## Background
Small workshops and laboratories load testers, sort parts and polish small pieces by hand. They want a small six-axis robot arm that stands on a level bench beside the machine. We are a specialist maker and sell through dealers, who install the arm and repair it on site. We expect to build 150 a year.

We mill, turn, grind and assemble in house. Regular suppliers do castings, forgings, extrusions, sheet metal, moulded and printed plastics, rubber, heat treatment and coating.

## Goals
- Carry 1 kg, tool included, with its centre of mass up to 50 mm from the flange's centre.
- Reach 370 mm, from the shoulder's pitch axis to the wrist's pitch axis.
- Turn at 280°/s or more on the first three axes, and at 500°/s or more on the last three.
- Turn through at least 300° at the base.
- Return to a taught point within ±0.02 mm.
- Bring two 4 mm air lines and an eight-pole tool connection close to the tool, with no loose lines outside.
- Let a dealer change any motor without taking the main joints apart.

## Constraints
- Tool interface: ISO 9409-1-25-4-M4.
- Mass: 18 kg at most, so that one fitter can place it.
- Bench space for the base with its connections, without mating plugs: 270 x 140 mm.
- Width of the moving arm: 180 mm at most, to pass between machine guards.
- Protection: IP54, against polishing dust and splashes.
- Supply: a separate controller with the drives and the safety circuit, on single-phase 220 V, 400 W.
- The arm and its load must stay up when power fails.
- Axis positions must survive 12 months with the controller off.
- Parts and assembly, without the controller: 4,500 euros at most.

**Design reasoning**

## What the load asks of each axis

The worst case is the arm stretched out level. The flange lies 185 + 185 + 87 = 457 mm from J2, so the load's centre can lie 507 mm out. I estimate 4.1 kg for the lower arm, 1.9 for the elbow, 1.2 for the forearm and 1.0 for the wrist, with centres 100, 185, 300 and 400 mm from J2.

J2: 9.81 x (0.41 + 0.35 + 0.36 + 0.40 + 0.51) = 20 N m.

| Axis | Static need, N m | Axis rated / peak, N m | Motor through belt and gear, before losses, N m | Speed, °/s |
|---|---|---|---|---|
| J1 | none on a level bench | 23 / 54 | 0.32 x 100 x 40/36 = 36 | 320 |
| J2 | 20 | 24 / 54 | 0.32 x 100 x 26/24 = 35 | 320 |
| J3 | 6.6 | 7.8 / 28 | 0.16 x 100 x 17/18 = 15 | 375 |
| J4, J5 | 1.6 | 3.5 / 8.3 | 0.095 x 50 x 44/36 = 5.8 | 600 |
| J6 | 0.5 | 1.8 / 3.3 | 0.064 x 50 = 3.2 | 600 |

The speed target sets the ratios. At 6,000 rpm J1 reaches 6,000 x 36/40 / 100 = 54 rpm, or 324°/s. Strain wave gears suit the repeatability target because they have almost no backlash, and any belt stretch is divided by the gear behind it.

## Fitting the drives into 180 mm

| Question | Chosen | Rejected | Why it loses |
|---|---|---|---|
| J2 and J3 motors | across the lower arm, with belts | on the axis, outside the cheek | the 96 mm J2 motor would end 66 + 96 = 162 mm from the centre plane; the limit allows about 90 |
| Lower arm | two cheeks on a bridge | one cheek | the gear's bearing would take all the tilt, and the harness would lose its way through the second side |
| J2 gear | cup set in a 64 mm housing | closed hollow unit, 84 mm over its flange | the shoulder is at most 90.6 mm wide there, which leaves 3 mm of wall at best |
| J1 motor | upright behind the axis | under the axis | it would block the harness's way up |
| Covers | printed | moulded | six moulds at about 6,000 euros add 240 euros to each arm in the first year |

In the lower arm, belts and their cover lie on one side, cables on the other. The arm measures 82 + 77.5 = 159.5 mm over both covers.

## J2 and J3: gears built into the joint

The circular spline turns with the lower arm, which also carries the motor. The flexspline is bolted through a hub to the shoulder or the elbow. A crossed roller bearing guides each joint: 30 x 55 mm at J2, rated 8.4 kN, where arm and load weigh 9.2 x 9.81 = 90 N. A 6805 ball bearing on a hollow stub supports the other side.

Six M5 screws on a 19 mm circle carry J2's peak: 54 / (6 x 0.0095) = 950 N each. At 6 kN of preload and 0.15 friction each holds 900 N, so two 3 mm dowels key the joint as well. The preload passes through the hub's 2.5 mm collar. By estimate it can reach 54 kN where C45 would yield near 35, so the J2 and J3 hubs are 42CrMo4, bought quenched and tempered, which yields at about twice the stress, near 70 kN.

The J2 and J3 stubs have 0.6 mm of play in the cheek and on their screws. The bearing centres them and their screws are tightened last, so the cheeks need no line boring.

With losses, J2's 6 mm belt pulls 0.54 N m / 12.4 mm / 0.7 = 62 N at peak, of the 67 N it works at. The 0.7 is assumed, so the losses must be measured before release: below 0.65 the belt must be wider or the peak torque lower.

## A wrist with its last motor inside

J4 and J5 share one motor type and one gear size. The 20 W J6 motor sits in the wrist and drives its gear directly, so no shaft has to cross J5. Its leads leave through the J5 stub and lie in a loose coil that takes up J5's swing.

The motor has a brake, as a 1 kg tool 50 mm off centre would otherwise turn J6 with 0.5 N m when power fails. The brake makes the wrist's round boss 18 mm longer. J5 therefore turns 120° to each side: at 125° the boss would clear the user plate by only 0.7 mm. The brake's pair runs in the J6 lead, whose five cores are thinner than the others, so that it stays 2.8 mm across.

## One harness through four joints

Power, encoder, tool and air lines run up a steel tube in J1, through the hollow stubs of J2 and J3, and through a tube in J4. Clamps take the twist in slack loops:

- J1 with J2: 263° over 575 mm, 460°/m
- J3: 124° over 185 mm, 670°/m
- J4: 145° over 340 mm, 430°/m

That is more than ordinary sheathed torsion cable bears, so each cable is loose, greased, fine-stranded cores in a braided sleeve. J1 to J3 run at 220 V, the wrist axes at 48 V.

Two cells behind the base hold the encoder counts: 5.2 Ah / 0.36 mA = 14,400 h, nearly 20 months. Each has its own diode, so one can be changed while the other works.

## Pieces for 150 arms a year

| Family | Material | Process | What it asks of the shape |
|---|---|---|---|
| Base; shoulder and wrist with their covers; cheeks, bridge, elbow, forearm, user plate | aluminium 6061-T6 | milled, painted | open pockets, round inner corners |
| Turntable, input carriers, J6 adapter | aluminium 6061-T6 | turned, the turntable's stop rib milled | stepped rings |
| J2 and J3 gear housings, ring nuts, input shafts; J6 hub | C45 | turned, shaft journals ground | thread reliefs |
| J2 and J3 hubs | 42CrMo4 | turned | no heat treatment afterwards |
| Tool flange, stubs, cable tubes, J6 housing and nut | stainless 303 | turned | round seal tracks |
| Covers of the lower arm, elbow, forearm, fork and cells; cable clamps, guide, bracket | PA12 | printed | no draft needed |
| Plates | DC01 | laser cut | flat; slots for belt travel in the motor plates |
| Gaskets | closed-cell sponge | laser cut | 2 mm squeezed to 1.3 |
| Stop pads | NBR | cut from sheet | plain rectangles |

Motors, gears, bearings, belts, pulleys, seals, connectors and screws are bought.

## Building it and getting back in

1. Fit the J1 gear and turntable to the base, then the shoulder with its J2 gear.
2. Fit the J1 drive, draw the tested harness up, and close the shoulder.
3. Add the drive cheek, elbow, bridge and support cheek.
4. Slide the J3 and then the J2 motor in through a window in the support cheek.
5. Add the forearm, the wrist and the finished J6 module.
6. Clamp the harness with each axis at mid-range, then fit the covers.

The J2 and J3 motors come out by the same window with both cheeks in place, J2 first, with the arm propped. The J4 motor comes out behind the elbow's cap, J5 under the forearm's covers, unplugged on one side and drawn out on the other, J6 with its module. J1's comes out below, once the arm is unbolted and laid on its side and the harness tray is lowered.

## Verdicts and known weak spots

| Target | Verdict |
|---|---|
| 1 kg, 50 mm off centre | met on static torque; J3 is closest, 6.6 of 7.8 N m |
| Reach 370 mm | met, 185 + 185 |
| Speeds | met by motor speed and gearing, 320°/s at the slowest main axis, 600°/s at the wrist; with the full load stretched out, to be tested |
| Base turn 300° | met, 340°; over the rear of the base the controller must narrow J2's forward range, where the elbow would meet the base or its battery cover |
| ±0.02 mm | to be tested |
| Air and tool lines | partly missed: met as far as a plate on the forearm, about 170 mm behind the flange; from there the user's own lines run outside. Leading them on through J5 and J6 would take a hollow last drive and a bigger wrist: may the buyer's lines run outside there? The socket has eight poles, of which 24 V, two inputs and two outputs use six |
| Motor change | met by layout for J2 to J6; J1 to be tried |
| ISO flange | met: bolt circle, dowel hole, 16 mm recess and a 31.5 mm h8 spigot, 3.7 mm long; with a cone in its place, tools could centre only in the recess. The 1.3 mm rim behind the spigot carries no tool. By estimate, a knock of 100 N on its edge, 5.75 mm out, bends a strip 11.5 mm wide: 575 / (11.5 x 1.3² / 6) = 178 MPa, where stainless 303 yields at 190 or more. That is too close for an estimate that leaves out the 0.4 mm deep zero mark, so the rim has to be calculated in full, and thickened if it fails |
| 18 kg | not yet shown: about 16.3 kg by estimate, 8.2 for the four links above, and about as much for base and shoulder. That is less than a tenth under the limit, so the first arm must be weighed, and the base lightened if it is over |
| Bench 270 x 140 mm | met, 238 x 122 over the connector's lever |
| Arm width 180 mm | met, 159.5 |
| IP54 | to be tested |
| 400 W | not shown: the motors add up to 330 W at the shafts, and brakes, tool and encoders take 30 + 24 + 3 = 57 W, which leaves 13 W for all losses. The controller must cap the motors' total power, and the speeds be tested under that cap |
| Power failure | to be tested: J2 to J6 have brakes. J6's is of the size of J5's and has less to hold: 0.5 / 50 = 0.01 N m at the motor, where J5's has 1.6 / 61 = 0.03 |
| 12 months of positions | met, nearly 20 |
| 4,500 euros | not costed: suppliers' quotes and our machining times must be added up before release; printed covers, laser-cut plates and the motor type shared by J4 and J5 serve it |

I accept these trade-offs:

- With the forearm rolled, the controller must narrow J3's range.
- A new J4 belt means unplugging the six lines that run through its loop.

The harness's life stays open. It needs a life test, above all at J3, where the loop must be made longer if the cores break.

One weak spot I can't accept. Only J1 to J3 have hard stops, and these are for the drives' peak torque, not for a crash at full speed, so this need is missed. Stretched out with its load, the arm has about 0.63 kg m² round J1. Motor, pulleys and gear input have by estimate 0.21 kg cm² at the motor, which the ratio of 111 turns into another 0.26 kg m². Together that is 14 J at 320°/s. A 2 mm pad that gives 1 mm, 47 mm from the axis, would have to halt it with 660 N m, where the drive's peak is 54. ISO 10218-1 wants them to halt the loaded arm from full speed, so their lugs and pads, and the four M3 screws of the shoulder cover that takes J2's stop, must be sized for that energy and tested, perhaps at the cost of some travel.

The stronger stops are still missing from the model that follows, and I won't release the arm until it has them.

design.py (build123d, millimetres) builds the pieces and their assembly, and ends with product, the parts list, where each made piece names the folder of its shop programs. Its other words: bodies: what moves as one, the first standing still; joins: how the copies of a body hold; joints: a tree, each at 0 in the pose drawn; couples: gears, screws, belts and cables; cables: drawn only; order: each copy with the way it comes from, and how far; show: about six seconds of the product at work; stands: false if it is held, hung or bolted down; mounted: what a wall, door or bench holds; yearly: how many are made in a year; spec: the ratings, loads, sizes and flows of such a product; drives: what moves each axis; tools: tool points with their payload. Part 1 of 5:

FILE: design.py
"""Six-axis robot arm, 1 kg payload, 370 mm reach. It points along -x; belts run on the -y side, cables on the +y side."""
import math
from collections import defaultdict
from functools import cache
from typing import NamedTuple

from build123d import *

UP, DOWN, FORE, AFT, LEFT, RIGHT = (0, 0, 1), (0, 0, -1), (-1, 0, 0), (1, 0, 0), (0, -1, 0), (0, 1, 0)
ON_TOP, BELOW = (Align.CENTER, Align.CENTER, Align.MIN), (Align.CENTER, Align.CENTER, Align.MAX)
CUT = Mode.SUBTRACT


def polar(radius, angle, centre=(0, 0)):
    return centre[0] + radius * math.cos(math.radians(angle)), centre[1] + radius * math.sin(math.radians(angle))


def bolt_circle(d, count, start=0, centre=(0, 0)):
    return [polar(d / 2, start + 360 * k / count, centre) for k in range(count)]


def pairs(*points):
    """Each point, and its twin across the first axis."""
    return [(a, side * b) for a, b in points for side in (1, -1)]


def at_x(x, points):
    return [(x, y, z) for y, z in points]


def at_y(y, points):
    return [(x, y, z) for x, z in points]


def at_z(z, points):
    return [(x, y, z) for x, y in points]


def plane_y(y):
    """The sketch plane (x, z) at y; extrusions from it run toward -y."""
    return Plane.XZ.offset(-y)


def facing(origin, z_dir, x_dir=None):
    return Plane(origin, x_dir=x_dir, z_dir=z_dir).location


# ---------------------------------------------------------------- axes
J2_HEIGHT, LOWER_ARM, FOREARM, FLANGE_FACE = 190, 185, 185, 87
LEAN, WRIST_DROOP = 11.5, 5
J3 = polar(LOWER_ARM, 90 + LEAN)  # x, z from J2
J1_RANGE, J2_RANGE, J3_RANGE = (-170, 170), (-93, 82), (-68, 179)  # from this pose; the stops of J2 and J3 are solid before the bridge meets shoulder or forearm
J4_RANGE, J5_RANGE, J6_RANGE = (-145, 145), (-120 + WRIST_DROOP, 120 + WRIST_DROOP), (-360, 360)
AT_BASE, AT_J2 = Location(), Pos(0, 0, J2_HEIGHT)
AT_J3 = AT_J2 * Pos(J3[0], 0, J3[1])
AT_J5 = AT_J3 * Pos(-FOREARM, 0, 0)
AT_WRIST = AT_J5 * Rot(0, -WRIST_DROOP, 0)

# ---------------------------------------------------------------- shared sizes
PITCH = {2: 0.4, 2.5: 0.45, 3: 0.5, 4: 0.7, 5: 0.8, 12: 1}
CLEARANCE = {2: 2.3, 2.5: 2.9, 3: 3.4, 4: 4.5, 5: 5.5, 8: 9}
SLIP, GRIP = 0.03, 0.02  # play of every pilot and spigot; interference of pressed dowels and 6805 rings, and half of it on the crossed rollers and the input bearings, which also get retaining compound
LAND_INSET, SKIRT = 1.5, 1.1  # each cover's skirt slips over a raised land and hides its gasket
SPONGE, SPONGE_GAP = 2, 1.3  # closed-cell sponge rubber under covers and plates, squeezed by a third; metal-to-metal joints get flange sealant
GASKET_STEP, GASKET_WIDTH = 3, 2.7  # a plate seats on metal, and its gasket lies in a step round the opening
COVER_PAD = {2.5: 4.5, 3: 5}  # by screw: a cover stands on a pad at each screw, which sets the squeeze
MARK_WIDTH = 1.6  # each axis has a pair of zero marks, one on each link
STUB_FLANGE, STUB_THICK, STUB_PCD, STUB_PILOT, STUB_BORE, STUB_NECK = 42, 3, 35, 28, 20, 8.2  # hollow stubs of J2, J3 and J5
STUB_FLOAT, STUB_CORD = 0.3, (23, 1, 23.4, 1.5)  # each support bearing floats on its stub, over an O-ring: its bore and cord, its groove's root and width
STUB_PLAY = 0.6  # the J2 and J3 stubs lie loose in the cheek and on their screws: the bearing centres each, and its screws are done up last
SUPPORT_BEARING, INNER_BEARING, OUTER_BEARING = (25, 37, 7, 28.8), (8, 16, 5, 10.6), (8, 22, 7, 12.5)  # 6805-2RS; 688 and 608-2RS of the J2 and J3 inputs: bore, outside, width, inner ring
SUPPORT_SHOULDER, CENTRING = 32, (8, 3.3)  # the outputs of J2, J3 and J5 centre by a pin, in a hole that is reamed in line with the support bearing's seat
CLAMP_SPAN, ELBOW_SPAN, SHOULDER_SPAN, CLAMP_HEIGHT, CLAMP_WIDTH, CLAMP_FOOT = 37, 26, 16, 10.5, 8, 3  # cable clamps
MAIN_OPENING, UPPER_OPENING, ELBOW_OPENING, SHOULDER_OPENING = (21.4, 7.4), (15.6, 7), (15.6, 7.4), (5, 2.4)  # each squeezes its packed leads through a wrap of silicone tape


class Holes(NamedTuple):
    """A pattern of equal holes that start at the spots and run along into."""
    kind: str
    spots: list
    into: tuple
    d: float
    depth: float
    through: bool = False
    head: tuple = None  # counterbore: diameter, depth
    lead: float = 0  # lead-in chamfer or countersink, a side


def drilled(spots, into, d, depth, **more):
    return Holes("drill", spots, into, d, depth, **more)


def cleared(spots, into, screw, depth, **more):
    return Holes("drill", spots, into, CLEARANCE[screw], depth, through=True, **more)


def tapped(spots, into, d, depth, **more):
    return Holes("tap", spots, into, d, depth, **more)


def reamed(spots, into, d, depth, **more):
    return Holes("ream", spots, into, d, depth, **more)


def faced(spots, into, d, depth):
    return Holes("spot face", spots, into, d, depth)


def bored(spot, into, d, depth, lead=0.5, **more):
    return Holes("bore", [spot], into, d, depth, lead=lead, **more)


def pocket(spot, into, d, depth, **more):
    return Holes("pocket", [spot], into, d, depth, **more)


def drill(patterns):
    """Cuts hole patterns into the part that is being built."""
    for h in patterns:
        with Locations(*[facing(spot, -Vector(h.into)) for spot in h.spots]):
            Cylinder(h.d / 2, h.depth, align=BELOW, mode=CUT)
            if h.kind == "tap" and not h.through:
                Cylinder((h.d - PITCH[h.d]) / 2, h.depth + 2 * PITCH[h.d], align=BELOW, mode=CUT)
            if h.kind == "ream" and not h.through:
                Cylinder(h.d / 2 - 0.1, h.depth + 0.6, align=BELOW, mode=CUT)
            if h.head:
                Cylinder(h.head[0] / 2, h.head[1], align=BELOW, mode=CUT)
            if h.lead:
                Cone(h.d / 2, h.d / 2 + h.lead, h.lead, align=BELOW, mode=CUT)


class Notch(NamedTuple):
    """A notch in an edge: it is sunk into the face that looks along out, and runs along into."""
    spot: tuple
    out: tuple
    into: tuple
    depth: float
    length: float
    width: float = MARK_WIDTH


def notch(notches):
    """Cuts notches into the part that is being built."""
    for n in notches:
        with BuildSketch() as slot:
            SlotOverall(2 * n.depth, n.width)
        extrude(facing(n.spot, n.into, n.out) * slot.sketch, amount=n.length, dir=n.into, mode=CUT)


def half_section(corners):
    """Half section of a turned piece from corners (diameter, z) or (diameter, z, chamfer), as points (radius, z)."""
    points = []
    for k, (d, z, *edge) in enumerate(corners):
        here = Vector(d / 2, z)
        neighbours = [Vector(c[0] / 2, c[1]) for c in (corners[k - 1], corners[(k + 1) % len(corners)])]
        points += [here + (n - here).normalized() * edge[0] for n in neighbours] if edge else [here]
    return [(p.X, p.Y) for p in points]


def turned(corners, holes=()):
    with BuildPart() as piece:
        with BuildSketch(Plane.XZ):
            Polygon(*half_section(corners), align=None)
        revolve(axis=Axis.Z)
        drill(holes)
    return piece.part


def ring(bore, outside, z0, z1):
    return turned([(bore, z0), (outside, z0), (outside, z1), (bore, z1)])


def flat(outline, thickness):
    with BuildPart() as sheet:
        extrude(outline, amount=thickness, dir=UP)
    return sheet.part


def frame_outline(opening):
    """A gasket round an opening, which is a function of how far it is grown."""
    with BuildSketch() as outline:
        add(opening(GASKET_WIDTH))
        add(opening(), mode=CUT)
    return outline.sketch


def make_frame_gasket(opening):
    return flat(frame_outline(opening), SPONGE)


# ---------------------------------------------------------------- hard stops
class Stop(NamedTuple):
    """A lug that is one piece with its link runs in a groove of the next link, and lands on a rubber pad at each end of it."""
    angle: float  # of the lug, in this pose
    travel: tuple
    lug: float  # width
    radii: tuple  # of the groove
    depth: float
    corner: float
    pad: tuple  # its middle's distance from the axis, its length

    @property
    def ends(self):
        return self.angle + self.travel[0] - OVERTRAVEL, self.angle + self.travel[1] + OVERTRAVEL


OVERTRAVEL, STOP_PLAY, PAD_THICK, PAD_WIDTH = 0.5, 0.5, 2, 7  # degrees past the range until a pad is touched; room round a lug; the pads are NBR, 90 Shore A
STOP_1 = Stop(30, J1_RANGE, 5.5, (36, 53), 10.5, 2.1, (46.6, 9))
STOP_2 = Stop(270, (-J2_RANGE[1], -J2_RANGE[0]), 10, (21, 39), PAD_WIDTH, 1.6, (28.7, 15))
STOP_3 = Stop(300, J3_RANGE, 10, (21, 33), PAD_WIDTH, 1.6, (25.6, 9))


def sector(radii, start, end, beyond):
    """Part of a ring, with flat ends that lie beyond its first and last radius."""
    with BuildSketch() as shape:
        with BuildLine():
            inner, outer = [ThreePointArc(polar(r, start - more), polar(r, (start + end) / 2), polar(r, end + more)) for r in radii for more in [math.degrees(math.asin(beyond / r))]]
            Line(inner @ 0, outer @ 0)
            Line(inner @ 1, outer @ 1)
        make_face()
    return shape.sketch


def stop_groove(stop):
    with BuildSketch() as groove:
        add(sector(stop.radii, *stop.ends, stop.lug / 2 + PAD_THICK))
        fillet(groove.vertices(), stop.corner)
    return groove.sketch


def stop_lug(stop):
    return sector((stop.radii[0] + STOP_PLAY, stop.radii[1] - STOP_PLAY), stop.angle, stop.angle, stop.lug / 2)


def pad_outline(stop):
    with BuildSketch() as outline:
        Rectangle(stop.pad[1], PAD_WIDTH)
    return outline.sketch


def make_stop_pad(stop):
    return flat(pad_outline(stop), PAD_THICK)


# ---------------------------------------------------------------- motors
PLUG, SOCKET, PLUG_KEY, PLUG_DRAW = (9, 6.5, 10), (11, 8.5, 4), 1.5, 6  # width, thickness, length; power and encoder plugs are keyed at different corners


class Motor(NamedTuple):
    """AC servo motor: the flange's face on z = 0, the shaft along +z, two ears on one diagonal."""
    name: str
    square: float
    corners: float
    flange: float
    pilot: tuple
    pcd: float
    screw: float
    shaft: tuple
    stator: float
    brake: float
    encoder: float
    grams: tuple  # case, rotor, brake, encoder
    leads: str = "side"  # sockets on the "side" or the "rear" of the encoder, or "pigtails" from its rear
    tapped_ears: bool = True

    @property
    def length(self):
        return self.stator + self.brake + self.encoder

    @property
    def ears(self):
        return bolt_circle(self.pcd, 2, 45)

    @property
    def sockets(self):
        """Where the power plug and the encoder plug seat, or the pigtails leave."""
        if self.leads == "pigtails":
            return [facing((0, y, -self.length), DOWN, AFT) for y in PIGTAIL_Z]
        return [facing((0, y, -self.length), DOWN, AFT) if self.leads == "rear" else facing((self.square / 2, y, self.encoder / 2 - self.length), AFT, UP) for y in (SOCKET[1] / 2, -SOCKET[1] / 2)]


ABSOLUTE = "17-bit absolute encoder"
MOTOR_1 = Motor(f"AC servo motor 40 frame, 220 V 100 W, 0.32 N m, up to 6000 rpm, {ABSOLUTE}", 40, 45, 5, (30, 2.5), 46, 4, (8, 22), 48, 0, 18, (300, 90, 0, 40))
MOTOR_2 = Motor(f"AC servo motor 40 frame, 220 V 100 W, 0.32 N m, up to 6000 rpm, 24 V brake, {ABSOLUTE}", 40, 45, 5, (30, 2.5), 46, 4, (8, 21), 48, 30, 18, (300, 100, 190, 40), "rear")
MOTOR_3 = Motor(f"AC servo motor 28 frame, 220 V 50 W, 0.16 N m, up to 6000 rpm, 24 V brake, {ABSOLUTE}", 28, 32, 4, (22, 2), 33, 3, (6, 21), 54, 24, 16, (180, 50, 80, 20), "rear")
MOTOR_45 = Motor(f"AC servo motor 25 frame, 48 V 30 W, 0.095 N m, up to 7000 rpm, 24 V brake, {ABSOLUTE}", 25, 30, 4, (20, 1.5), 28, 2.5, (5, 14.5), 40, 18, 14, (105, 28, 50, 14))
MOTOR_6 = Motor(f"AC servo motor 25 frame, 48 V 20 W, 0.064 N m, up to 7000 rpm, 24 V brake, {ABSOLUTE}", 25, 30, 3, (20, 1.5), 28, 2, (3, 9), 26, 18, 14, (80, 19, 50, 19), "pigtails", False)
SHAFT_FLAT, FLAT_RUNOUT, GLAND, PIGTAIL_Z = 0.5, 0.4, (4.4, 1.5), (3, -3)  # a motor with pigtails has a gland for each


def motor_outline(m):
    with BuildSketch() as outline:
        Rectangle(m.square, m.square)
        Circle(m.corners / 2, mode=Mode.INTERSECT)
        with Locations(*m.ears):
            Circle((0.7 if m.tapped_ears else 1.1) * m.screw, mode=CUT)  # room for the screws' tips or heads
    return outline.sketch


def motor_holes(m):
    return [(tapped if m.tapped_ears else cleared)(at_z(0, m.ears), DOWN, m.screw, m.flange)._replace(through=True)]


def plug_outline(key):
    with BuildSketch() as outline:
        Rectangle(*PLUG[:2])
        chamfer(outline.vertices().group_by(Axis.X)[-1].sort_by(Axis.Y)[key], PLUG_KEY)
    return outline.sketch


def make_plug(key):
    return flat(plug_outline(key), PLUG[2])


def make_socket(key, back):
    """The plug seats on z = 0."""
    with BuildPart() as socket:
        with Locations((0, 0, SOCKET[2])):
            Box(*SOCKET[:2], SOCKET[2] + back, align=BELOW)
        extrude(plug_outline(key), amount=SOCKET[2], dir=UP, mode=CUT)
    return socket.part


def make_motor_case(m):
    with BuildPart() as case:
        extrude(motor_outline(m), amount=-m.stator)
        with BuildSketch():
            SlotOverall(m.pcd + 2 * m.screw + 0.4, 2 * m.screw + 0.4, rotation=45)
            Rectangle(m.square, m.square, mode=Mode.INTERSECT)
        extrude(amount=-m.flange)
        Cylinder((m.pilot[0] - SLIP) / 2, m.pilot[1], align=ON_TOP)
        Hole(m.shaft[0] / 2 + 0.05)
        with Locations((0, 0, -m.flange - 2)):
            Cylinder(0.25 * m.square + 0.3, m.stator - m.flange - 6, align=BELOW, mode=CUT)  # stator bore
        drill(motor_holes(m))
    return case.part


def make_motor_rotor(m):
    d, reach = m.shaft
    with BuildPart() as rotor:
        with Locations((0, 0, reach)):
            Cylinder(d / 2, reach + m.stator + m.brake + 4, align=BELOW)
        with Locations((0, 0, -m.flange - 2.3)):
            Cylinder(0.25 * m.square, m.stator - m.flange - 6.6, align=BELOW)  # magnets
        with Locations((d / 2 - SHAFT_FLAT, 0, m.pilot[1] + 0.5)):
            Box(d, d, reach, align=(Align.MIN, Align.CENTER, Align.MIN), mode=CUT)
    return rotor.part


def make_motor_brake(m):
    with BuildPart() as brake:
        extrude(Plane.XY.offset(-m.stator) * motor_outline(m), amount=-m.brake)
        Hole(m.shaft[0] / 2 + 0.05, m.length)
    return brake.part


def make_motor_encoder(m):
    with BuildPart() as cap:
        extrude(Plane.XY.offset(-m.length) * motor_outline(m), amount=m.encoder)
        with Locations((0, 0, m.encoder - m.length)):
            Cylinder(0.35 * m.square, m.encoder - 3, align=BELOW, mode=CUT)  # room of the code disc and its reader
        for key, place in enumerate(m.sockets):
            with Locations(place):
                if m.leads == "pigtails":
                    Cylinder(GLAND[0] / 2, GLAND[1], align=ON_TOP)
                else:
                    add(make_socket(key, 1))
    return cap.part


# ---------------------------------------------------------------- belts and pulleys
class Tooth(NamedTuple):
    name: str
    pitch: float
    back: float
    land: float
    shape: tuple  # half a belt tooth: along the belt, depth
    groove: tuple  # depth, width at the mouth, width at the bottom


HTD3 = Tooth("HTD 3M", 3, 0.8, 0.38, ((0.55, 1.15), (0.95, 0)), (1.28, 2.2, 1.4))
GT2 = Tooth("GT2", 2, 0.38, 0.254, ((0.35, 0.7), (0.6, 0)), (0.75, 1.4, 0.9))


class Belt(NamedTuple):
    """A belt stage in its middle plane: the gear's pulley at the origin, the motor's on +x."""
    tooth: Tooth
    width: float
    teeth: int
    driven: int
    driving: int
    face: float  # between the pulleys' flanges
    rim: float  # thickness of a flange
    flanges: tuple  # of the gear's pulley and the motor's; a single one is on the inner side, so that the belt slides on
    screw: float  # set screws, in the hub or else between the teeth
    hub: tuple = None  # of the motor's pulley: diameter, length
    lip: float = 1.5  # how far a flange stands over the pitch circle

    def radius(self, teeth):
        return teeth * self.tooth.pitch / (2 * math.pi)

    def outside(self, teeth):
        return 2 * (self.radius(teeth) + self.lip)

    @property
    def half(self):
        return self.face / 2 + self.rim

    @property
    def span(self):
        step = self.radius(self.driven) - self.radius(self.driving)
        straight = (self.teeth - (self.driven + self.driving) / 2) * self.tooth.pitch
        return (straight + math.sqrt(straight ** 2 - 8 * step ** 2)) / 4

    def point(self, s, h=0):
        """The point s along the loop from the top of the gear's pulley, and h outside the pitch line."""
        r1, r2 = self.radius(self.driven), self.radius(self.driving)
        a = math.asin((r1 - r2) / self.span)
        run, wrap = self.span * math.cos(a), r2 * (math.pi - 2 * a)
        if s < run:
            return (r1 + h) * math.sin(a) + s * math.cos(a), (r1 + h) * math.cos(a) - s * math.sin(a)
        if s < run + wrap:
            return polar(r2 + h, math.degrees(math.pi / 2 - a - (s - run) / r2), (self.span, 0))
        if s < 2 * run + wrap:
            s -= run + wrap
            return self.span + (r2 + h) * math.sin(a) - s * math.cos(a), -(r2 + h) * math.cos(a) - s * math.sin(a)
        return polar(r1 + h, math.degrees(a - math.pi / 2 - (s - 2 * run - wrap) / r1))

    def pulley(self, motor):
        """Place of a pulley, turned so that its grooves take the belt's teeth."""
        centre = self.span if motor else 0
        x, y = self.point(((self.span // self.tooth.pitch + 2.5) if motor else self.teeth - 1.5) * self.tooth.pitch)
        return Pos(centre, 0, 0) * Rot(0, 0, math.degrees(math.atan2(y, x - centre)))


BELT_1 = Belt(HTD3, 9, 94, 40, 36, 10.3, 1, (2, 2), 3, (16, 6))
BELT_2 = Belt(HTD3, 6, 71, 26, 24, 7, 0.8, (1, 2), 3, (16, 6), 1)  # 62 N at the peak torque, of the 67 N that this belt works at
BELT_3 = Belt(HTD3, 6, 88, 17, 18, 7, 0.8, (1, 2), 3, (14, 6), 1)  # 49 N
BELT_4 = Belt(GT2, 4, 70, 44, 36, 4.8, 0.6, (1, 1), 2.5, (13, 6))
BELT_5 = Belt(GT2, 4, 122, 44, 36, 4.8, 0.6, (1, 2), 2.5)
SLOT_TRAVEL, J1_TRAVEL = 2, (-5, 1)  # each motor slides along its belt to tighten it; that of J1 so far that the belt passes a flange


def round_both(r1, r2, span):
    """The outline round a circle at the origin and one on +x."""
    angle = 90 - math.degrees(math.asin((r1 - r2) / span))
    with BuildSketch() as outline:
        with BuildLine():
            near = ThreePointArc(polar(r1, angle), (-r1, 0), polar(r1, -angle))
            far = ThreePointArc(polar(r2, -angle, (span, 0)), (span + r2, 0), polar(r2, angle, (span, 0)))
            Line(near @ 1, far @ 0)
            Line(far @ 1, near @ 0)
        make_face()
    return outline.sketch


def make_belt(b):
    half = [(u, -b.tooth.land - depth) for u, depth in b.tooth.shape]
    teeth = [b.point((k + 0.5) * b.tooth.pitch + u, h) for k in range(b.teeth) for u, h in [(-u, h) for u, h in half[::-1]] + half]
    with BuildPart() as belt:
        with BuildSketch():
            add(round_both(b.radius(b.driven) + b.tooth.back, b.radius(b.driving) + b.tooth.back, b.span))
            Polygon(*teeth[::-1], align=None, mode=CUT)
        extrude(amount=b.width / 2, both=True)
    return belt.part


def teeth_outline(b, teeth):
    depth, mouth, bottom = b.tooth.groove
    r = b.radius(teeth) - b.tooth.land - 0.02
    groove = [(r, -mouth / 2), (r - depth, -bottom / 2), (r - depth, bottom / 2), (r, mouth / 2)]
    return [polar(radius, 360 * k / teeth + math.degrees(across / radius)) for k in range(teeth) for radius, across in groove]


def toothed_wheel(b, teeth, body):
    """The teeth, cut into a turned body."""
    with BuildPart() as wheel:
        add(body)
        with BuildSketch():
            Circle(b.radius(teeth) + 2)
            Polygon(*teeth_outline(b, teeth), align=None, mode=CUT)
        extrude(amount=b.face / 2, both=True, mode=CUT)
    return wheel.part


def set_screw_holes(hub, bore, z, d):
    """Two at a right angle: the first bears on the shaft's flat."""
    return [tapped([(*polar(hub / 2, a), z)], (*polar(-1, a), 0), d, hub / 2 - math.sqrt(bore ** 2 - d ** 2) / 2 + 0.1, through=True) for a in (0, 90)]


def pulley_grip(b, teeth):
    """Where the set screws sit: the diameter at which their holes start, the one that they stay under, and their level."""
    tips = 2 * (b.radius(teeth) - b.tooth.land)
    return (b.hub[0], b.hub[0], -b.half - b.hub[1] / 2) if b.hub else (tips, tips - 2 * b.tooth.groove[0], 0)


def pulley_holes(b, teeth, bore):
    outside, _, z = pulley_grip(b, teeth)
    return set_screw_holes(outside, bore, z, b.screw)


def make_pulley(b, motor, bore):
    teeth = b.driving if motor else b.driven
    rim, top = b.outside(teeth), b.half if b.flanges[motor] == 2 else b.face / 2
    back = [(bore, -b.half - b.hub[1]), (b.hub[0], -b.half - b.hub[1]), (b.hub[0], -b.half)] if b.hub else [(bore, -b.half)]
    return toothed_wheel(b, teeth, turned([*back, (rim, -b.half), (rim, top), (bore, top)], pulley_holes(b, teeth, bore)))


def make_ring_pulley(b, unit):
    """Screwed to the end of a hollow input shaft, and centred on it by a collar."""
    rim, recess, web, top = b.outside(b.driven), unit.end_pcd + 2 * unit.end_screw + 0.2, unit.web - b.half, b.half if b.flanges[0] == 2 else b.face / 2
    return toothed_wheel(b, b.driven, turned([(unit.bore, -b.half), (unit.end, -b.half), (unit.end, -b.half - 2), (unit.end + 4, -b.half - 2), (unit.end + 4, -b.half), (rim, -b.half), (rim, top),
                                              (recess, top), (recess, web), (unit.bore, web)], [cleared(at_z(web, bolt_circle(unit.end_pcd, unit.end_count)), DOWN, unit.end_screw, unit.web)]))


def make_cup_pulley(b, unit):
    """Its teeth lie over the end of a hollow input shaft; behind them it is smaller than their roots, so that the belt slides off."""
    rim, back, end = b.outside(b.driven), unit.end + 3.5, unit.sunk - b.half
    return toothed_wheel(b, b.driven, turned([(unit.end, -b.half), (rim, -b.half), (rim, b.face / 2), (back, b.face / 2), (back, end + unit.web, 0.5), (unit.bore, end + unit.web), (unit.bore, end), (unit.end, end)],
                                             [cleared(at_z(end + unit.web, bolt_circle(unit.end_pcd, unit.end_count)), DOWN, unit.end_screw, unit.web, lead=0.75)]))


PULLEY_BORE, PULLEY_RECESS = 6, (9.5, 2)  # the gear's pulley at J2 and J3: a flat in its bore drives the shaft, and its washer lies in the recess


def make_clamped_pulley(b):
    rim, (recess, sunk) = b.outside(b.driven), PULLEY_RECESS
    floor = b.face / 2 - sunk
    with BuildPart() as pulley:
        add(toothed_wheel(b, b.driven, turned([(PULLEY_BORE, -b.half), (rim, -b.half), (rim, b.face / 2), (recess, b.face / 2), (recess, floor), (PULLEY_BORE, floor)])))
        with Locations((PULLEY_BORE / 2 - SHAFT_FLAT, 0, floor)):
            Box(1, 4, floor + b.half - FLAT_RUNOUT - 0.2, align=(Align.MIN, Align.CENTER, Align.MAX))
    return pulley.part


# ---------------------------------------------------------------- strain wave gears
class HollowUnit(NamedTuple):
    """Closed gear with its own crossed rollers: the flange seats on z = 0, the output looks up, the input down."""
    name: str
    ratio: int
    od: float
    flange: float
    pcd: float
    count: int
    body: float
    depth: float
    top: float
    low: float
    bore: float
    shaft: float
    output: float
    output_pcd: float
    output_thread: float
    end: float
    end_pcd: float
    end_count: int
    end_screw: float
    web: float  # of the pulley on its input
    sunk: float = 0  # how far the input reaches into that pulley


GEAR_1 = HollowUnit("strain wave reducer, hollow unit 17, 100 to 1, 24 N m, bore 19", 100, 84, 7, 74, 12, 64, 28.5, 20, -35.5, 19, 24, 54, 40, 4.5, 32, 25.5, 6, 3, 6.5)
GEAR_4 = HollowUnit("strain wave reducer, hollow unit 11, 50 to 1, 3.5 N m, bore 14", 50, 62, 6, 55, 6, 45, 19, 16, -25.5, 14, 17, 38, 30, 6, 22, 18, 4, 2, 2, 5.7)


def unit_output_holes(u):
    return [tapped(at_z(u.top, bolt_circle(u.output_pcd, u.count)), DOWN, 3, u.output_thread)]


def unit_input_holes(u):
    return [tapped(at_z(u.low, bolt_circle(u.end_pcd, u.end_count)), UP, u.end_screw, 4.5)]


def make_unit_housing(u):
    return turned([(u.shaft + 0.9, -u.depth), (u.body, -u.depth, 0.8), (u.body, 0), (u.od, 0), (u.od, u.flange), (u.body, u.flange), (u.body, u.top - 1, 0.8),
                   (u.output + 0.9, u.top - 1), (u.output + 0.9, 2), (u.shaft + 0.9, 2)], [drilled(at_z(u.flange, bolt_circle(u.pcd, u.count)), DOWN, 3.5, u.flange)])


def make_unit_output(u):
    return turned([(u.shaft + 0.9, 2.3), (u.output, 2.3), (u.output, u.top, 0.3), (u.shaft + 0.9, u.top)], unit_output_holes(u))


def make_unit_input(u):
    return turned([(u.bore, u.low), (u.end, u.low, 0.3), (u.end, -u.depth - 0.4), (u.shaft, -u.depth - 0.4), (u.shaft, u.top + 1, 0.5), (u.bore, u.top + 1)], unit_input_holes(u))


GEAR_5, GEAR_5_RATIO = "strain wave reducer, flat unit 11 with crossed roller bearing and input shaft, 50 to 1, 3.5 N m", 50
FLAT_OD, FLAT_FLANGE, FLAT_PCD, FLAT_BODY, FLAT_DEPTH, FLAT_OUTPUT, FLAT_OUTPUT_PCD, FLAT_SHAFT = 50, 3, 45, 40, 14, 30, 19, (5, 13)
FLAT_BOSS = (20, 6.5)  # holds the two ball bearings of the input shaft
FLAT_SCREWS = bolt_circle(FLAT_PCD, 6, 30)
FLAT_OUTPUT_HOLES = [tapped(at_z(-FLAT_DEPTH, bolt_circle(FLAT_OUTPUT_PCD, 6)), UP, 2.5, 5.3)]


def make_flat_housing():
    low = 1.1 - FLAT_DEPTH
    return turned([(FLAT_OUTPUT + 0.8, low), (FLAT_BODY, low, 0.5), (FLAT_BODY, 0), (FLAT_OD, 0), (FLAT_OD, FLAT_FLANGE), (FLAT_BOSS[0], FLAT_FLANGE), (*FLAT_BOSS, 0.5),
                   (FLAT_SHAFT[0] + 0.1, FLAT_BOSS[1]), (FLAT_SHAFT[0] + 0.1, -1), (FLAT_OUTPUT + 0.8, -1)], [cleared(at_z(FLAT_FLANGE, FLAT_SCREWS), DOWN, 2.5, FLAT_FLANGE)])


def centring_pin(face):
    d, length = CENTRING
    return [(0, face - length), (d - SLIP, face - length, 0.5), (d - SLIP, face)]


def make_flat_output():
    return turned([*centring_pin(-FLAT_DEPTH), (FLAT_OUTPUT, -FLAT_DEPTH, 0.3), (FLAT_OUTPUT, -1.3), (27, -1.3), (27, -6.5), (0, -6.5)], FLAT_OUTPUT_HOLES)


def make_flat_input():
    d, reach = FLAT_SHAFT
    with BuildPart() as shaft:
        add(turned([(0, -6), (26.4, -6), (26.4, -1.5), (d, -1.5), (d, reach, 0.3), (0, reach)]))
        with Locations((d / 2 - SHAFT_FLAT, 0, FLAT_BOSS[1] + 0.5)):
            Box(d, d, reach, align=(Align.MIN, Align.CENTER, Align.MIN), mode=CUT)
    return shaft.part


class CupSet(NamedTuple):
    """Component set with the joint that is built round it: the circular spline seats on z = 0, the cup hangs below, the input comes from above."""
    name: str
    ratio: int
    spline: tuple  # outside, width, bolt circle, screws, thread
    teeth: float  # pitch diameter
    cup: float  # depth
    boss: tuple  # outside, thickness, bore, bolt circle, thread
    hub: tuple  # of the wave generator: outside, height over the spline, bore, set screw
    rollers: tuple  # crossed roller bearing: bore, outside, width, rollers' circle, roller
    nut: tuple  # the ring nut that clamps its outer ring: thread, room, bore, spanner holes
    case: float
    room: float
    collar: tuple  # of the output hub: diameter, thickness
    disc: float  # under the heads of the flexspline's screws
    dowel_circle: float = 0  # two dowels key the flexspline to the hub

    @property
    def bearing_top(self):
        return -self.cup - self.collar[1]

    @property
    def bearing_low(self):
        return self.bearing_top - self.rollers[2]

    @property
    def end(self):
        return self.bearing_low - self.nut[1]

    @property
    def spline_screws(self):
        return bolt_circle(self.spline[2], self.spline[3])

    @property
    def bolts(self):
        return bolt_circle(self.boss[3], 6)

    @property
    def dowels(self):
        return bolt_circle(self.dowel_circle, 2, 30) if self.dowel_circle else []

    @property
    def stack_screws(self):
        """Two of the spline's screws hold the gear together; their heads clock it on the drive cheek, which the others pass through."""
        return bolt_circle(self.spline[2], 2)

    @property
    def cheek_screws(self):
        return [spot for spot in self.spline_screws if abs(spot[1]) > 1]


GEAR_2 = CupSet("strain wave reducer, cup component set 17, 100 to 1, 24 N m", 100, (60, 6.5, 54, 12, 3), 43.18, 21.4, (27.2, 3.6, 10, 19, 5), (18.8, 4.6, 8, 3), (30, 55, 10, 42.1, 3.8), (57, 4, 47, 3), 64, 46, (36, 2.5), 2, 22)
GEAR_3 = CupSet("strain wave reducer, cup component set 14, 100 to 1, 7.8 N m, 28 N m repeated peak", 100, (50, 6, 44, 8, 3), 35.56, 18.5, (23, 3, 11, 17, 4), (14.6, 4, 6, 3), (25, 41, 8, 32.7, 3), (43, 4, 35, 2), 54, 38, (30, 2.5), 1, 18.4)
GEAR_6 = CupSet("strain wave reducer, cup component set 8, 50 to 1, 1.8 N m", 50, (30, 4, 25.5, 6, 2), 20.32, 15, (12.5, 1.7, 5, 9, 2), (8.3, 3.1, 3, 2), (20, 36, 8, 27.7, 3), (38, 5.5, 31.4, 1.5), 39, 21.6, (23, 2), 1)
HUB_PILOT, NIP, DOWEL_SUNK = 1, 0.2, 7.2  # a hub reaches into a recess that is deeper by the nip, so that its screws clamp the bearing's inner ring
NUT_PITCH, NUT_RELIEF, RING_PROUD = 0.75, 1.5, 0.5  # the outer ring stands proud of its seat, into the thread's relief
CARRIER_PILOT, CARRIER_FLANGE, CARRIER_NOSE, CARRIER_TOP, CARRIER_RECESS = 9, 10, 28, 22, 5.5  # above the circular spline; the steel housing sleeves the carrier and is the seal's track
CORD, CORD_SEAT, CARRIER_RIB, INPUT_SEAL = 1, 0.8, 13.5, (8, 15, 3)
INPUT_SEAL_TOP = CARRIER_TOP - OUTER_BEARING[2] - 0.5
COLLAR_D, COLLAR_LENGTH, ADAPTER_D, ADAPTER_THICK, ADAPTER_PILOT = 43, 8, 34, 5, 2  # J6
FLANGE_CORD, FLANGE_CORD_Z = (31, 1.5, 33.6, 2), -2  # the J6 nut seals on the tool flange: the O-ring's bore and cord, its groove's root and width


def make_circular_spline(g):
    od, width, _, _, screw = g.spline
    return turned([(1.002 * g.teeth, 0), (od, 0, 0.3), (od, width, 0.3), (1.002 * g.teeth, width)], [cleared(at_z(width, g.spline_screws), DOWN, screw, width)])


def make_flexspline(g):
    d, t, low = 0.993 * g.teeth, 0.012 * g.teeth, -g.cup
    boss, thick, bore, _, bolt = g.boss
    return turned([(bore, low), (boss, low), (boss, low + t / 2), (d - t, low + t / 2, 3 * t), (d - t, -t), (d, 0), (d, g.spline[1]), (d - 3 * t, g.spline[1]),
                   (d - 3 * t, low + 1.5 * t, 2.5 * t), (boss, low + 1.5 * t), (boss, low + thick), (bore, low + thick)],
                  [cleared(at_z(low + thick, g.bolts), DOWN, bolt, thick), *[drilled([spot], DOWN, 3 + GRIP, thick) for spot in at_z(low + thick, g.dowels)]])


def generator_holes(g):
    return set_screw_holes(g.hub[0], g.hub[2], g.spline[1] + g.hub[1] / 2, g.hub[3])


def make_wave_generator(g):
    hub, height, bore, _ = g.hub
    top, race, plug = g.spline[1] - 0.3, 0.82 * g.teeth, 0.95 * g.teeth
    return turned([(bore, 0), (plug, 0), (plug, top), (race + 1.5, top), (race + 1.5, top / 2), (race - 1.5, top / 2), (race - 1.5, top), (hub, top),
                   (hub, g.spline[1] + height), (bore, g.spline[1] + height)], generator_holes(g))


def make_roller_outer(g):
    _, od, width, circle, roller = g.rollers
    h = 0.707 * roller
    return turned([(circle + 0.5, 0), (od, 0, 0.4), (od, width, 0.4), (circle + 0.5, width), (circle + 0.5, width / 2 + h), (circle + 0.5 + 2 * h, width / 2), (circle + 0.5, width / 2 - h)])


def make_roller_inner(g):
    bore, _, width, circle, roller = g.rollers
    h = 0.707 * roller
    return turned([(bore, 0, 0.4), (circle - 0.5, 0), (circle - 0.5, width / 2 - h), (circle, width / 2 - h), (circle + 2 * h, width / 2), (circle, width / 2 + h),
                   (circle - 0.5, width / 2 + h), (circle - 0.5, width), (bore, width, 0.4)])


def nut_section(g):
    """z = 0 on the bearing's outer ring."""
    thread, room, bore, _ = g.nut
    root, width = FLANGE_CORD[2:]
    groove = [(bore, FLANGE_CORD_Z + width / 2), (root, FLANGE_CORD_Z + width / 2), (root, FLANGE_CORD_Z - width / 2), (bore, FLANGE_CORD_Z - width / 2)] if g is GEAR_6 else []
    return [(bore, 0.2 - room, 0.3), (thread, 0.2 - room, 0.5), (thread, 0, 0.5), (bore, 0), *groove]


def nut_holes(g):
    thread, room, bore, d = g.nut
    return [drilled(at_z(0.2 - room, bolt_circle((thread - 1 + bore) / 2, 4)), UP, d, 0.8 * d)]


def make_ring_nut(g):
    return turned(nut_section(g), nut_holes(g))


def nut_relief(g):
    """Diameter, and the levels of both sides."""
    return g.nut[0] + 0.3, (g.bearing_low + RING_PROUD, g.bearing_low + RING_PROUD - NUT_RELIEF)


def housing_section(g, crest=0):
    """crest: how far the nut's thread stands in from its major diameter."""
    od, width, seat, thread, (groove, sides) = g.spline[0], g.spline[1], g.rollers[1] - GRIP / 2, g.nut[0] - 2 * crest, nut_relief(g)
    output = [(seat, g.bearing_top), (seat, sides[0], 0.2), (groove, sides[0]), (groove, sides[1]), (thread, sides[1]), (thread, g.end, 0.2 + crest)]
    if g is not GEAR_6:
        return [(g.case, g.end, 0.8), (g.case, width + CARRIER_PILOT, 0.3), (od, width + CARRIER_PILOT, 0.4), (od, 0), (g.room, 0, 0.3), (g.room, g.bearing_top), *output]
    head, relief, mouth = g.end + COLLAR_LENGTH, g.rollers[3] + 2.3, width + ADAPTER_PILOT
    return [(COLLAR_D, g.end, 0.4), (COLLAR_D, head, 0.3), (g.case - SLIP, head), (g.case - SLIP, mouth, 0.6), (ADAPTER_D, mouth, 0.4), (ADAPTER_D, width - 0.2), (od, width - 0.2), (od, 0),
            (g.room, 0), (g.room, 0.5 - g.cup), (relief, 0.5 - g.cup), (relief, g.bearing_top), *output]


def housing_holes(g):
    holes = [tapped(at_z(0, g.spline_screws), DOWN, g.spline[4], 3 * g.spline[4])]
    if g is GEAR_6:  # eight pairs of holes for a pin spanner, which holds the housing while its nut is tightened, and a countersunk seat for each locking screw
        holes += [drilled([(*polar(COLLAR_D / 2, a), g.end + 5.5)], (*polar(-1, a), 0), 2, 1.2) for k in range(8) for a in (45 * k + 3.5, 45 * k + 11.5)]
        holes += [drilled([(*polar((g.case - SLIP) / 2, a), LOCK_Z - LOCK_DRAW)], (*polar(-1, a), 0), 1.5, LOCK_SEAT, lead=LOCK_SEAT / 2) for a in (angle - J6_TWIST for angle in LOCK_ANGLES)]
    return holes


def make_gear_housing(g, notches=()):
    with BuildPart() as housing:
        add(turned(housing_section(g), housing_holes(g)))
        notch(notches)
    return housing.part


def hub_section(g):
    seat, spigot, low, top = g.rollers[0] + GRIP / 2, g.boss[2] - SLIP, g.bearing_low - HUB_PILOT, g.boss[1] - 0.3 - g.cup
    middle = [(0, low)] if g is GEAR_6 else centring_pin(low)
    return [*middle, (seat, low, 0.3), (seat, g.bearing_top), (g.collar[0], g.bearing_top), (g.collar[0], -g.cup, 0.3), (spigot, -g.cup), (spigot, top, 0.3), (0, top)]


def hub_holes(g):
    return [cleared(at_z(-g.cup, g.bolts), DOWN, g.boss[4], -g.cup - g.bearing_low + HUB_PILOT), *[reamed([spot], DOWN, 3 - GRIP, DOWEL_SUNK) for spot in at_z(-g.cup, g.dowels)]]


def make_output_hub(g):
    return turned(hub_section(g), hub_holes(g))


def disc_outline(g):
    with BuildSketch() as outline:
        Circle(g.boss[0] / 2 + 0.5)
        with Locations(*g.bolts):
            Circle(CLEARANCE[g.boss[4]] / 2, mode=CUT)
    return outline.sketch


def make_clamp_disc(g):
    return flat(disc_outline(g), g.disc)


def cord_bore(g):
    return round(g.teeth + 1.5)


def carrier_section(g):
    """Holds the input shaft's two bearings and the seal between them; z = 0 on the circular spline."""
    pilot, cord, inner, outer = g.spline[0] - SLIP, cord_bore(g) + 2 * CORD, INNER_BEARING[1] - GRIP / 2, OUTER_BEARING[1] - GRIP / 2
    inner_floor, outer_floor, seal_floor = CARRIER_RECESS + INNER_BEARING[2], CARRIER_TOP - OUTER_BEARING[2], INPUT_SEAL_TOP - INPUT_SEAL[2]
    return [(cord, 0), (pilot, 0, 0.3), (pilot, CARRIER_FLANGE, 0.2), (CARRIER_NOSE - SLIP, CARRIER_FLANGE), (CARRIER_NOSE - SLIP, CARRIER_TOP, 0.5),
            (outer, CARRIER_TOP, 0.3), (outer, outer_floor), (INPUT_SEAL[1], outer_floor, 0.3), (INPUT_SEAL[1], seal_floor), (CARRIER_RIB, seal_floor), (CARRIER_RIB, inner_floor),
            (inner, inner_floor), (inner, CARRIER_RECESS, 0.3), (g.hub[0] + 6, CARRIER_RECESS), (g.hub[0] + 6, CORD_SEAT), (cord, CORD_SEAT)]


def carrier_holes(g):
    return [cleared(at_z(CARRIER_FLANGE, g.spline_screws), DOWN, 3, CARRIER_FLANGE)]


def make_input_carrier(g):
    return turned(carrier_section(g), carrier_holes(g))


# An end screw clamps the wave generator against the input shaft's collar, and another the pulley against its shoulder. Collar and pulley so hold both bearings
# against the carrier's rib, and take the gear's thrust either way; a shim under the pulley is chosen to leave the end play.
SHIM, END_PLAY, END_SHORT, END_THREAD = (12, 0.58), 0.02, 0.3, 8.5  # the shim: outside, thickness; each end of the shaft stops short of its washer
LARGE_WASHER = {3: (3.2, 9, 0.8), 4: (4.3, 12, 1)}  # ISO 7093: bore, outside, thickness
PULLEY_SEAT, JOURNAL = CARRIER_TOP + SHIM[1] + END_PLAY, INNER_BEARING[0]
PULLEY_FLOOR = PULLEY_SEAT + BELT_2.rim + BELT_2.face - PULLEY_RECESS[1]
INPUT_END = PULLEY_FLOOR - END_SHORT


def generator_screw(g):
    return g.hub[2] // 2


def input_shaft_section(g, stock=0):
    """z = 0 on the circular spline; the collar lies between the wave generator and the inner bearing; stock: left on the journal's diameter for grinding."""
    d, collar, low, neck = g.hub[2] - 0.01, INNER_BEARING[3] - 0.2, END_SHORT - g.spline[1], PULLEY_BORE - 0.01
    return [(0, low), (d, low, 0.4), (d, g.hub[1]), (collar, g.hub[1]), (collar, CARRIER_RECESS), (JOURNAL + stock, CARRIER_RECESS), (JOURNAL + stock, PULLEY_SEAT, 0.2 + stock / 2),
            (neck, PULLEY_SEAT), (neck, INPUT_END, 0.3), (0, INPUT_END)]


def input_shaft_holes(g):
    return [tapped([(0, 0, END_SHORT - g.spline[1])], UP, generator_screw(g), END_THREAD), tapped([(0, 0, INPUT_END)], DOWN, 3, END_THREAD)]


def make_input_shaft(g):
    with BuildPart() as shaft:
        add(turned(input_shaft_section(g), input_shaft_holes(g)))
        with Locations((g.hub[2] / 2 - SHAFT_FLAT, 0, g.hub[1] - FLAT_RUNOUT)):
            Box(4, 8, 20, align=(Align.MIN, Align.CENTER, Align.MAX), mode=CUT)
        with Locations((PULLEY_BORE / 2 - SHAFT_FLAT, 0, PULLEY_SEAT + FLAT_RUNOUT)):
            Box(4, 8, 20, align=(Align.MIN, Align.CENTER, Align.MIN), mode=CUT)
    return shaft.part


def make_large_washer(screw):
    bore, outside, thick = LARGE_WASHER[screw]
    return ring(bore, outside, 0, thick)


STUB_END = -STUB_NECK - STUB_FLOAT - SUPPORT_BEARING[2]
STUB_SCREWS = bolt_circle(STUB_PCD, 4, 45)
STUB_JOURNAL, STUB_CORD_Z = SUPPORT_BEARING[0] - 0.01, STUB_END + SUPPORT_BEARING[2] / 2
STUB_GROOVE = (STUB_CORD_Z - STUB_CORD[3] / 2, STUB_CORD_Z + STUB_CORD[3] / 2)
STUB_SECTION = [(STUB_BORE, STUB_END, 0.1), (STUB_JOURNAL, STUB_END, 0.5), (STUB_JOURNAL, STUB_GROOVE[0]), (STUB_CORD[2], STUB_GROOVE[0]), (STUB_CORD[2], STUB_GROOVE[1]), (STUB_JOURNAL, STUB_GROOVE[1]),
                (STUB_JOURNAL, -STUB_NECK), (STUB_PILOT - SLIP, -STUB_NECK, 0.3), (STUB_PILOT - SLIP, 0), (STUB_FLANGE, 0), (STUB_FLANGE, STUB_THICK, 0.5), (STUB_BORE, STUB_THICK, 2.5)]
STUB_HOLES = [drilled(at_z(STUB_THICK, STUB_SCREWS), DOWN, 3 + STUB_PLAY, STUB_THICK, through=True)]
# The liner keeps the cables off the steel; its flare lies in the stub's mouth and its barb snaps out behind the stub's end
LINER_BORE, LINER_BODY, LINER_BARB, LINER_FLARE = 18, STUB_BORE - 0.1, STUB_BORE + 0.7, 24
LINER_WAIST = (STUB_END - 0.1, 0.85)
LINER_SECTION = [(LINER_BORE, STUB_END - 2, 0.3), (STUB_BORE - 0.4, STUB_END - 2), (LINER_BARB, STUB_END - 0.6), (LINER_BARB, LINER_WAIST[0]), (LINER_BODY, LINER_WAIST[0]), (LINER_BODY, LINER_WAIST[1]),
                 (LINER_BARB, LINER_WAIST[1]), (LINER_FLARE, STUB_THICK - 0.5), (LINER_FLARE, STUB_THICK), (LINER_BORE, STUB_THICK, 2)]


def make_hollow_stub():
    return turned(STUB_SECTION, STUB_HOLES)


def make_stub_liner():
    return turned(LINER_SECTION)


def clamp_blank(width, span=CLAMP_SPAN):
    with BuildPart() as clamp:
        with BuildSketch(Plane.XZ) as arch:
            Rectangle(span - 7, min(CLAMP_HEIGHT, span / 2), align=(Align.CENTER, Align.MIN))
            fillet(arch.vertices().group_by(Axis.Y)[-1], 3)
            Rectangle(span + 7, CLAMP_FOOT, align=(Align.CENTER, Align.MIN))
        extrude(amount=width / 2, both=True)
        with GridLocations(span, 1, 2, 1):
            Hole(CLEARANCE[3] / 2)
    return clamp.part


def make_cable_clamp(opening, span=CLAMP_SPAN):
    with BuildPart() as clamp:
        add(clamp_blank(CLAMP_WIDTH, span))
        with BuildSketch(Plane.XZ):
            RectangleRounded(opening[0], 2 * opening[1], 1.2)
        extrude(amount=CLAMP_WIDTH / 2, both=True, mode=CUT)
    return clamp.part


# ---------------------------------------------------------------- standard parts
CAP_HEAD = {2: (3.8, 1.5), 2.5: (4.5, 2), 3: (5.5, 2.5), 4: (7, 3), 5: (8.5, 4)}  # head, key
CONE_POINT = 0.375  # its length, in diameters


@cache
def make_screw(size):
    """ISO 4762 cap, ISO 7380 button, ISO 10642 countersunk, ISO 14581 flat head, ISO 4026 flat point or ISO 4027 cone point set screw."""
    standard, (d, length) = size.split()[0], map(float, size.split()[1][1:].split("x"))
    head, key = CAP_HEAD[d]
    top, key, corners = {"ISO4762": (d, key, [(d, 0), (head, 0), (head, d, 0.1 * d)]),
                         "ISO7380": (0.55 * d, key - 0.5, [(d, 0), (1.9 * d, 0), (1.9 * d, 0.1 * d), (1.5 * d, 0.35 * d), (0.9 * d, 0.55 * d)]),
                         "ISO10642": (0, key - 0.5, [(d, -0.62 * d), (2.24 * d, 0)]),
                         "ISO14581": (0, key - 0.2, [(d, -0.45 * d), (1.9 * d, 0)]),
                         "ISO4026": (0, d / 2, [(d, 0)]), "ISO4027": (0, d / 2, [(d, 0)])}[standard]
    with BuildPart() as screw:
        add(turned([(0, -length), (d, -length, (CONE_POINT if standard == "ISO4027" else 0.12) * d), *corners, (0, top)]))
        with BuildSketch(Plane.XY.offset(top)):
            RegularPolygon(key / 2, 6, major_radius=False)
        extrude(amount=-0.45 * d, mode=CUT)
    return screw.part


def make_nut(d, across_flats, height):
    with BuildPart() as nut:
        with BuildSketch():
            RegularPolygon(across_flats / 2, 6, major_radius=False)
            Circle(d / 2, mode=CUT)
        extrude(amount=height)
    return nut.part


def make_dowel(d, length):
    return turned([(0, 0), (d, 0, d / 10), (d, length, d / 10), (0, length)])


def make_ball_inner(bearing):
    return turned([(bearing[0], 0, 0.2), (bearing[3], 0), (bearing[3], bearing[2]), (bearing[0], bearing[2], 0.2)])


def make_ball_outer(bearing):
    return turned([(bearing[3] + 0.4, 0), (bearing[1], 0, 0.3), (bearing[1], bearing[2], 0.3), (bearing[3] + 0.4, bearing[2])])


def make_lip_seal(shaft, seat, width):
    """Its back on z = 0, at the mouth of its seat; rubber case and lip are drawn as fitted"""
    return turned([(shaft + 1, 0), (seat, 0), (seat, -width, 0.3), (seat - 2, -width), (seat - 2, -1), (shaft + 2.4, -1), (shaft + 1.6, 0.5 - width), (shaft, 0.5 - width), (shaft, 1.2 - width)])


def make_o_ring(bore, thick):
    with BuildPart() as cord:
        Torus((bore + thick) / 2, thick / 2)
    return cord.part


SEAL_1, SEAL_2, SEAL_3, SEAL_4, SEAL_5 = (104, 110, 4), (64, 70, 4), (54, 60, 4), (45, 52, 4), (40, 47, 4)  # shaft, seat, width; the first three are thin sections that the seal maker turns to size

# ---------------------------------------------------------------- base
BASE_FRONT, BASE_REAR, BASE_HALF, BASE_HEIGHT, BASE_FOOT = -61, 139, 61, 126, 28
BASE_EDGE, BASE_CORNER, FOOT_CORNER, BASE_BOSS = 2, 3, 5, (116, 1)
NOTCH_X, NOTCH_Y, NOTCH_RADIUS, CHANNEL_X, CHANNEL_WIDTH = -40.5, 41, 10, 74, 21  # ways to the four mounting bolts
MOUNTING = pairs((-50.5, 51), (CHANNEL_X, 51))  # M8, 124.5 x 102
SIDE_RECESS = (130, 107.5, 15, 7, 3)  # x, z, height, width, depth

ROW_Z, SIDE_ROW, FRONT_ROW, SIDE_FOUR, FRONT_HOLE_Z = 54.5, (-21, 40, 101), (-29, 0, 29), [(x, z) for x in (-7, 1) for z in (65, 85)], 102
BASE_TOP = BASE_HEIGHT + BASE_BOSS[1]
FLOOR_RECESS, DECK, J1_SEAT, TURNTABLE_ROOM, REAR_OPENING_DEPTH = 4.5, 52, 78, 11.5, 24
BAY_FRONT, BAY_HALF, BAY_LOW, BAY_TOP, ROOM_RADIUS = 58, 34, 58, 119.5, 10.2  # motor bay behind J1
PLATE, MOTOR_PLATE_1 = 2, 3
CONNECTOR_Z, CONNECTOR_SCREWS, CONNECTOR_CUTOUT = 41, (51.5, 16), (86, 35)  # heavy-duty bulkhead housing, size 16B: 103 x 32
BOTTOM_SCREWS = pairs((-49, 39), (-28, 53), (46, 53), (95, 40), (128, 39))
BASE_CLAMP_X, EARTH_STUD, EARTH_THREAD, EARTH_WASHER, LUG = 86, (34, -38), 7.5, 0.5, (8, 1.2, 14, 3.6)  # the lug: palm, its thickness, reach, barrel
BRACKET_LOW, BRACKET_POST, BRACKET_GRIP, NUT_SLOT = 16, 9, 4, (5.8, 4.3, 3)  # the cable bracket; a slot for each nut of its clamp: width, height, height over the clamp
GUARD_ROOM, GUARD_WALL, GUARD_LOW, GUARD_TOP, GUARD_THROAT = (22, 19.8), 1.8, 26.4, 48.6, (16.6, 3)  # its tray: radii round the two J1 pulleys; the throat under the J1 tube and the radius of its bead
BASE_CLAMP_SCREWS, BRACKET_SCREWS = pairs((BASE_CLAMP_X, CLAMP_SPAN / 2)), [*pairs((46, 27)), (-38, 0)]
REAR_SCREWS = [(side * 42, z) for side in (1, -1) for z in (82, 117)]
CONNECTOR_SPOTS = [(side * CONNECTOR_SCREWS[0], CONNECTOR_Z + up * CONNECTOR_SCREWS[1]) for side in (1, -1) for up in (1, -1)]
AIR_INLETS, BOARD_Z, BOARD_SIZE, BOARD_SCREWS, STANDOFF = [(-20, 71), (20, 71)], 98, (62, 38, 1.6), pairs((27, 15), (-27, 15)), 8
TRUNK_SOCKET, J1_SOCKET, BUS_SOCKET, CELL_SOCKETS = (13, -12), (-4, -12), (-18, -4), [(-8, 2), (8, 2)]  # on the board; those of the cells look outward
CELL, CELL_PITCH, CELL_Z, CELL_WINDOW = (14.5, 50.5), 21.2, BOARD_Z + 2, (30, 14)  # two ER14505 cells lie outside the rear plate, under a cover of their own
CELL_COVER, CELL_ROOM, CELL_SCREWS, CELL_SCREW_SEAT = (73, 44, 18.4), (55, 36, 15.9), [(-32, 0), (32, 0)], 6
J1_MOTOR_X = BELT_1.span
J1_PLATE_SCREWS, J1_WINDOW = pairs((J1_MOTOR_X - 21, 26), (J1_MOTOR_X + 17, 26)), (BAY_FRONT, J1_MOTOR_X + 25, 43)  # the window: from x, to x, width
SHOULDER_FOOT, TURNTABLE_FLANGE, TURNTABLE_COLUMN, TURNTABLE_SPIGOT = 129, 9, 58, (52, 2.8)
TURNTABLE_SCREWS, TURNTABLE_DOWEL = bolt_circle(96, 6), polar(45, 150)
J1_STOP_FLOOR = BASE_TOP - TURNTABLE_ROOM - STOP_1.depth
BASE_MARKS = [Notch((-BASE_BOSS[0] / 2, 0, BASE_TOP), FORE, DOWN, 2.2, 0.7)]  # zero mark of J1
TURNTABLE_LOW, TURNTABLE_TOP, TURNTABLE_GRIP = J1_SEAT + GEAR_1.top, SHOULDER_FOOT + TURNTABLE_SPIGOT[1], 8.3
TUBE_1, TUBE_4 = (18, 16, 29), (13.5, 11.8, 50.5)  # steel tubes that keep the harness off the fast input shafts: outside, bore; lower end, length
TUBE_1_FLANGE, TUBE_GRIP = 23, 0.04  # each tube is pressed in up to its collar, with retaining compound; the shoulder traps that of J1

BASE_HOLES = [pocket((0, 0, BASE_TOP), DOWN, SEAL_1[1], SEAL_1[2] + 0.5, lead=0.5),
              pocket((0, 0, BASE_TOP), DOWN, 2 * STOP_1.radii[1], TURNTABLE_ROOM),
              pocket((0, 0, BASE_TOP), DOWN, GEAR_1.od + 1.5, BASE_TOP - J1_SEAT),
              bored((0, 0, J1_SEAT), DOWN, GEAR_1.body + SLIP, J1_SEAT - DECK, through=True),
              drilled(at_z(J1_STOP_FLOOR, TURNTABLE_SCREWS), DOWN, 8, J1_STOP_FLOOR - DECK, through=True),  # the driver reaches the shoulder's screws through these
              cleared(at_z(0, MOUNTING), UP, 8, BASE_FOOT),
              faced(at_z(BASE_FOOT, MOUNTING), DOWN, 18, 2),  # for ISO 7089 washers
              reamed(at_z(0, pairs((100, 52))), UP, 6, 8),
              tapped(at_z(FLOOR_RECESS, BOTTOM_SCREWS), UP, 3, 7),
              tapped(at_x(BASE_REAR, REAR_SCREWS), FORE, 3, 7),
              tapped(at_x(BASE_REAR, CONNECTOR_SPOTS), FORE, 4, 9),
              *[tapped(at_y(side * BASE_HALF, [(x, ROW_Z) for x in SIDE_ROW]), (0, -side, 0), 4, 6) for side in (1, -1)],
              *[tapped(at_y(side * BASE_HALF, SIDE_FOUR), (0, -side, 0), 3, 6) for side in (1, -1)]]
BASE_JIG_HOLES = [tapped(at_z(J1_SEAT, bolt_circle(GEAR_1.pcd, GEAR_1.count)), DOWN, 3, 8),
                  tapped(at_z(DECK, J1_PLATE_SCREWS), UP, 4, BAY_LOW - DECK, through=True),
                  tapped(at_z(DECK, [EARTH_STUD]), UP, 4, EARTH_THREAD),
                  tapped(at_z(DECK, BRACKET_SCREWS), UP, 3, 7),
                  tapped(at_x(BASE_FRONT, [(0, FRONT_HOLE_Z), *[(y, ROW_Z) for y in FRONT_ROW]]), AFT, 3, 5)]


def cross(long, wide, outer, inner):
    """Two rectangles (x0, x1, half width), one across the other, with round corners."""
    with BuildSketch() as shape:
        for x0, x1, half in (long, wide):
            with Locations(((x0 + x1) / 2, 0)):
                RectangleRounded(x1 - x0, 2 * half, outer)
        if inner:
            fillet([v for v in shape.vertices() if abs(abs(v.Y) - long[2]) < 0.01 and min(abs(v.X - x) for x in wide[:2]) < 0.01], inner)
    return shape.sketch


def belt_room_1(grow=0):
    return cross((-53 - grow, 128 + grow, BAY_HALF + grow), (-38 - grow, 56 + grow, 46.5 + grow), ROOM_RADIUS + grow, 0)


def bottom_outline(grow=0):
    return cross((-57 - grow, 135 + grow, 44 + grow), (-42 - grow, 62 + grow, 57.5 + grow), 5.5 + grow, 3 - grow)


def rear_opening(grow=0):
    with BuildSketch() as opening:
        with Locations((0, (BAY_LOW + BAY_TOP) / 2)):
            RectangleRounded(2 * (BAY_HALF + grow), BAY_TOP - BAY_LOW + 2 * grow, 7.2 + grow)
        with Locations((0, CONNECTOR_Z + 5)):
            RectangleRounded(90 + 2 * grow, 46 + 2 * grow, 7.2 + grow)
    return opening.sketch
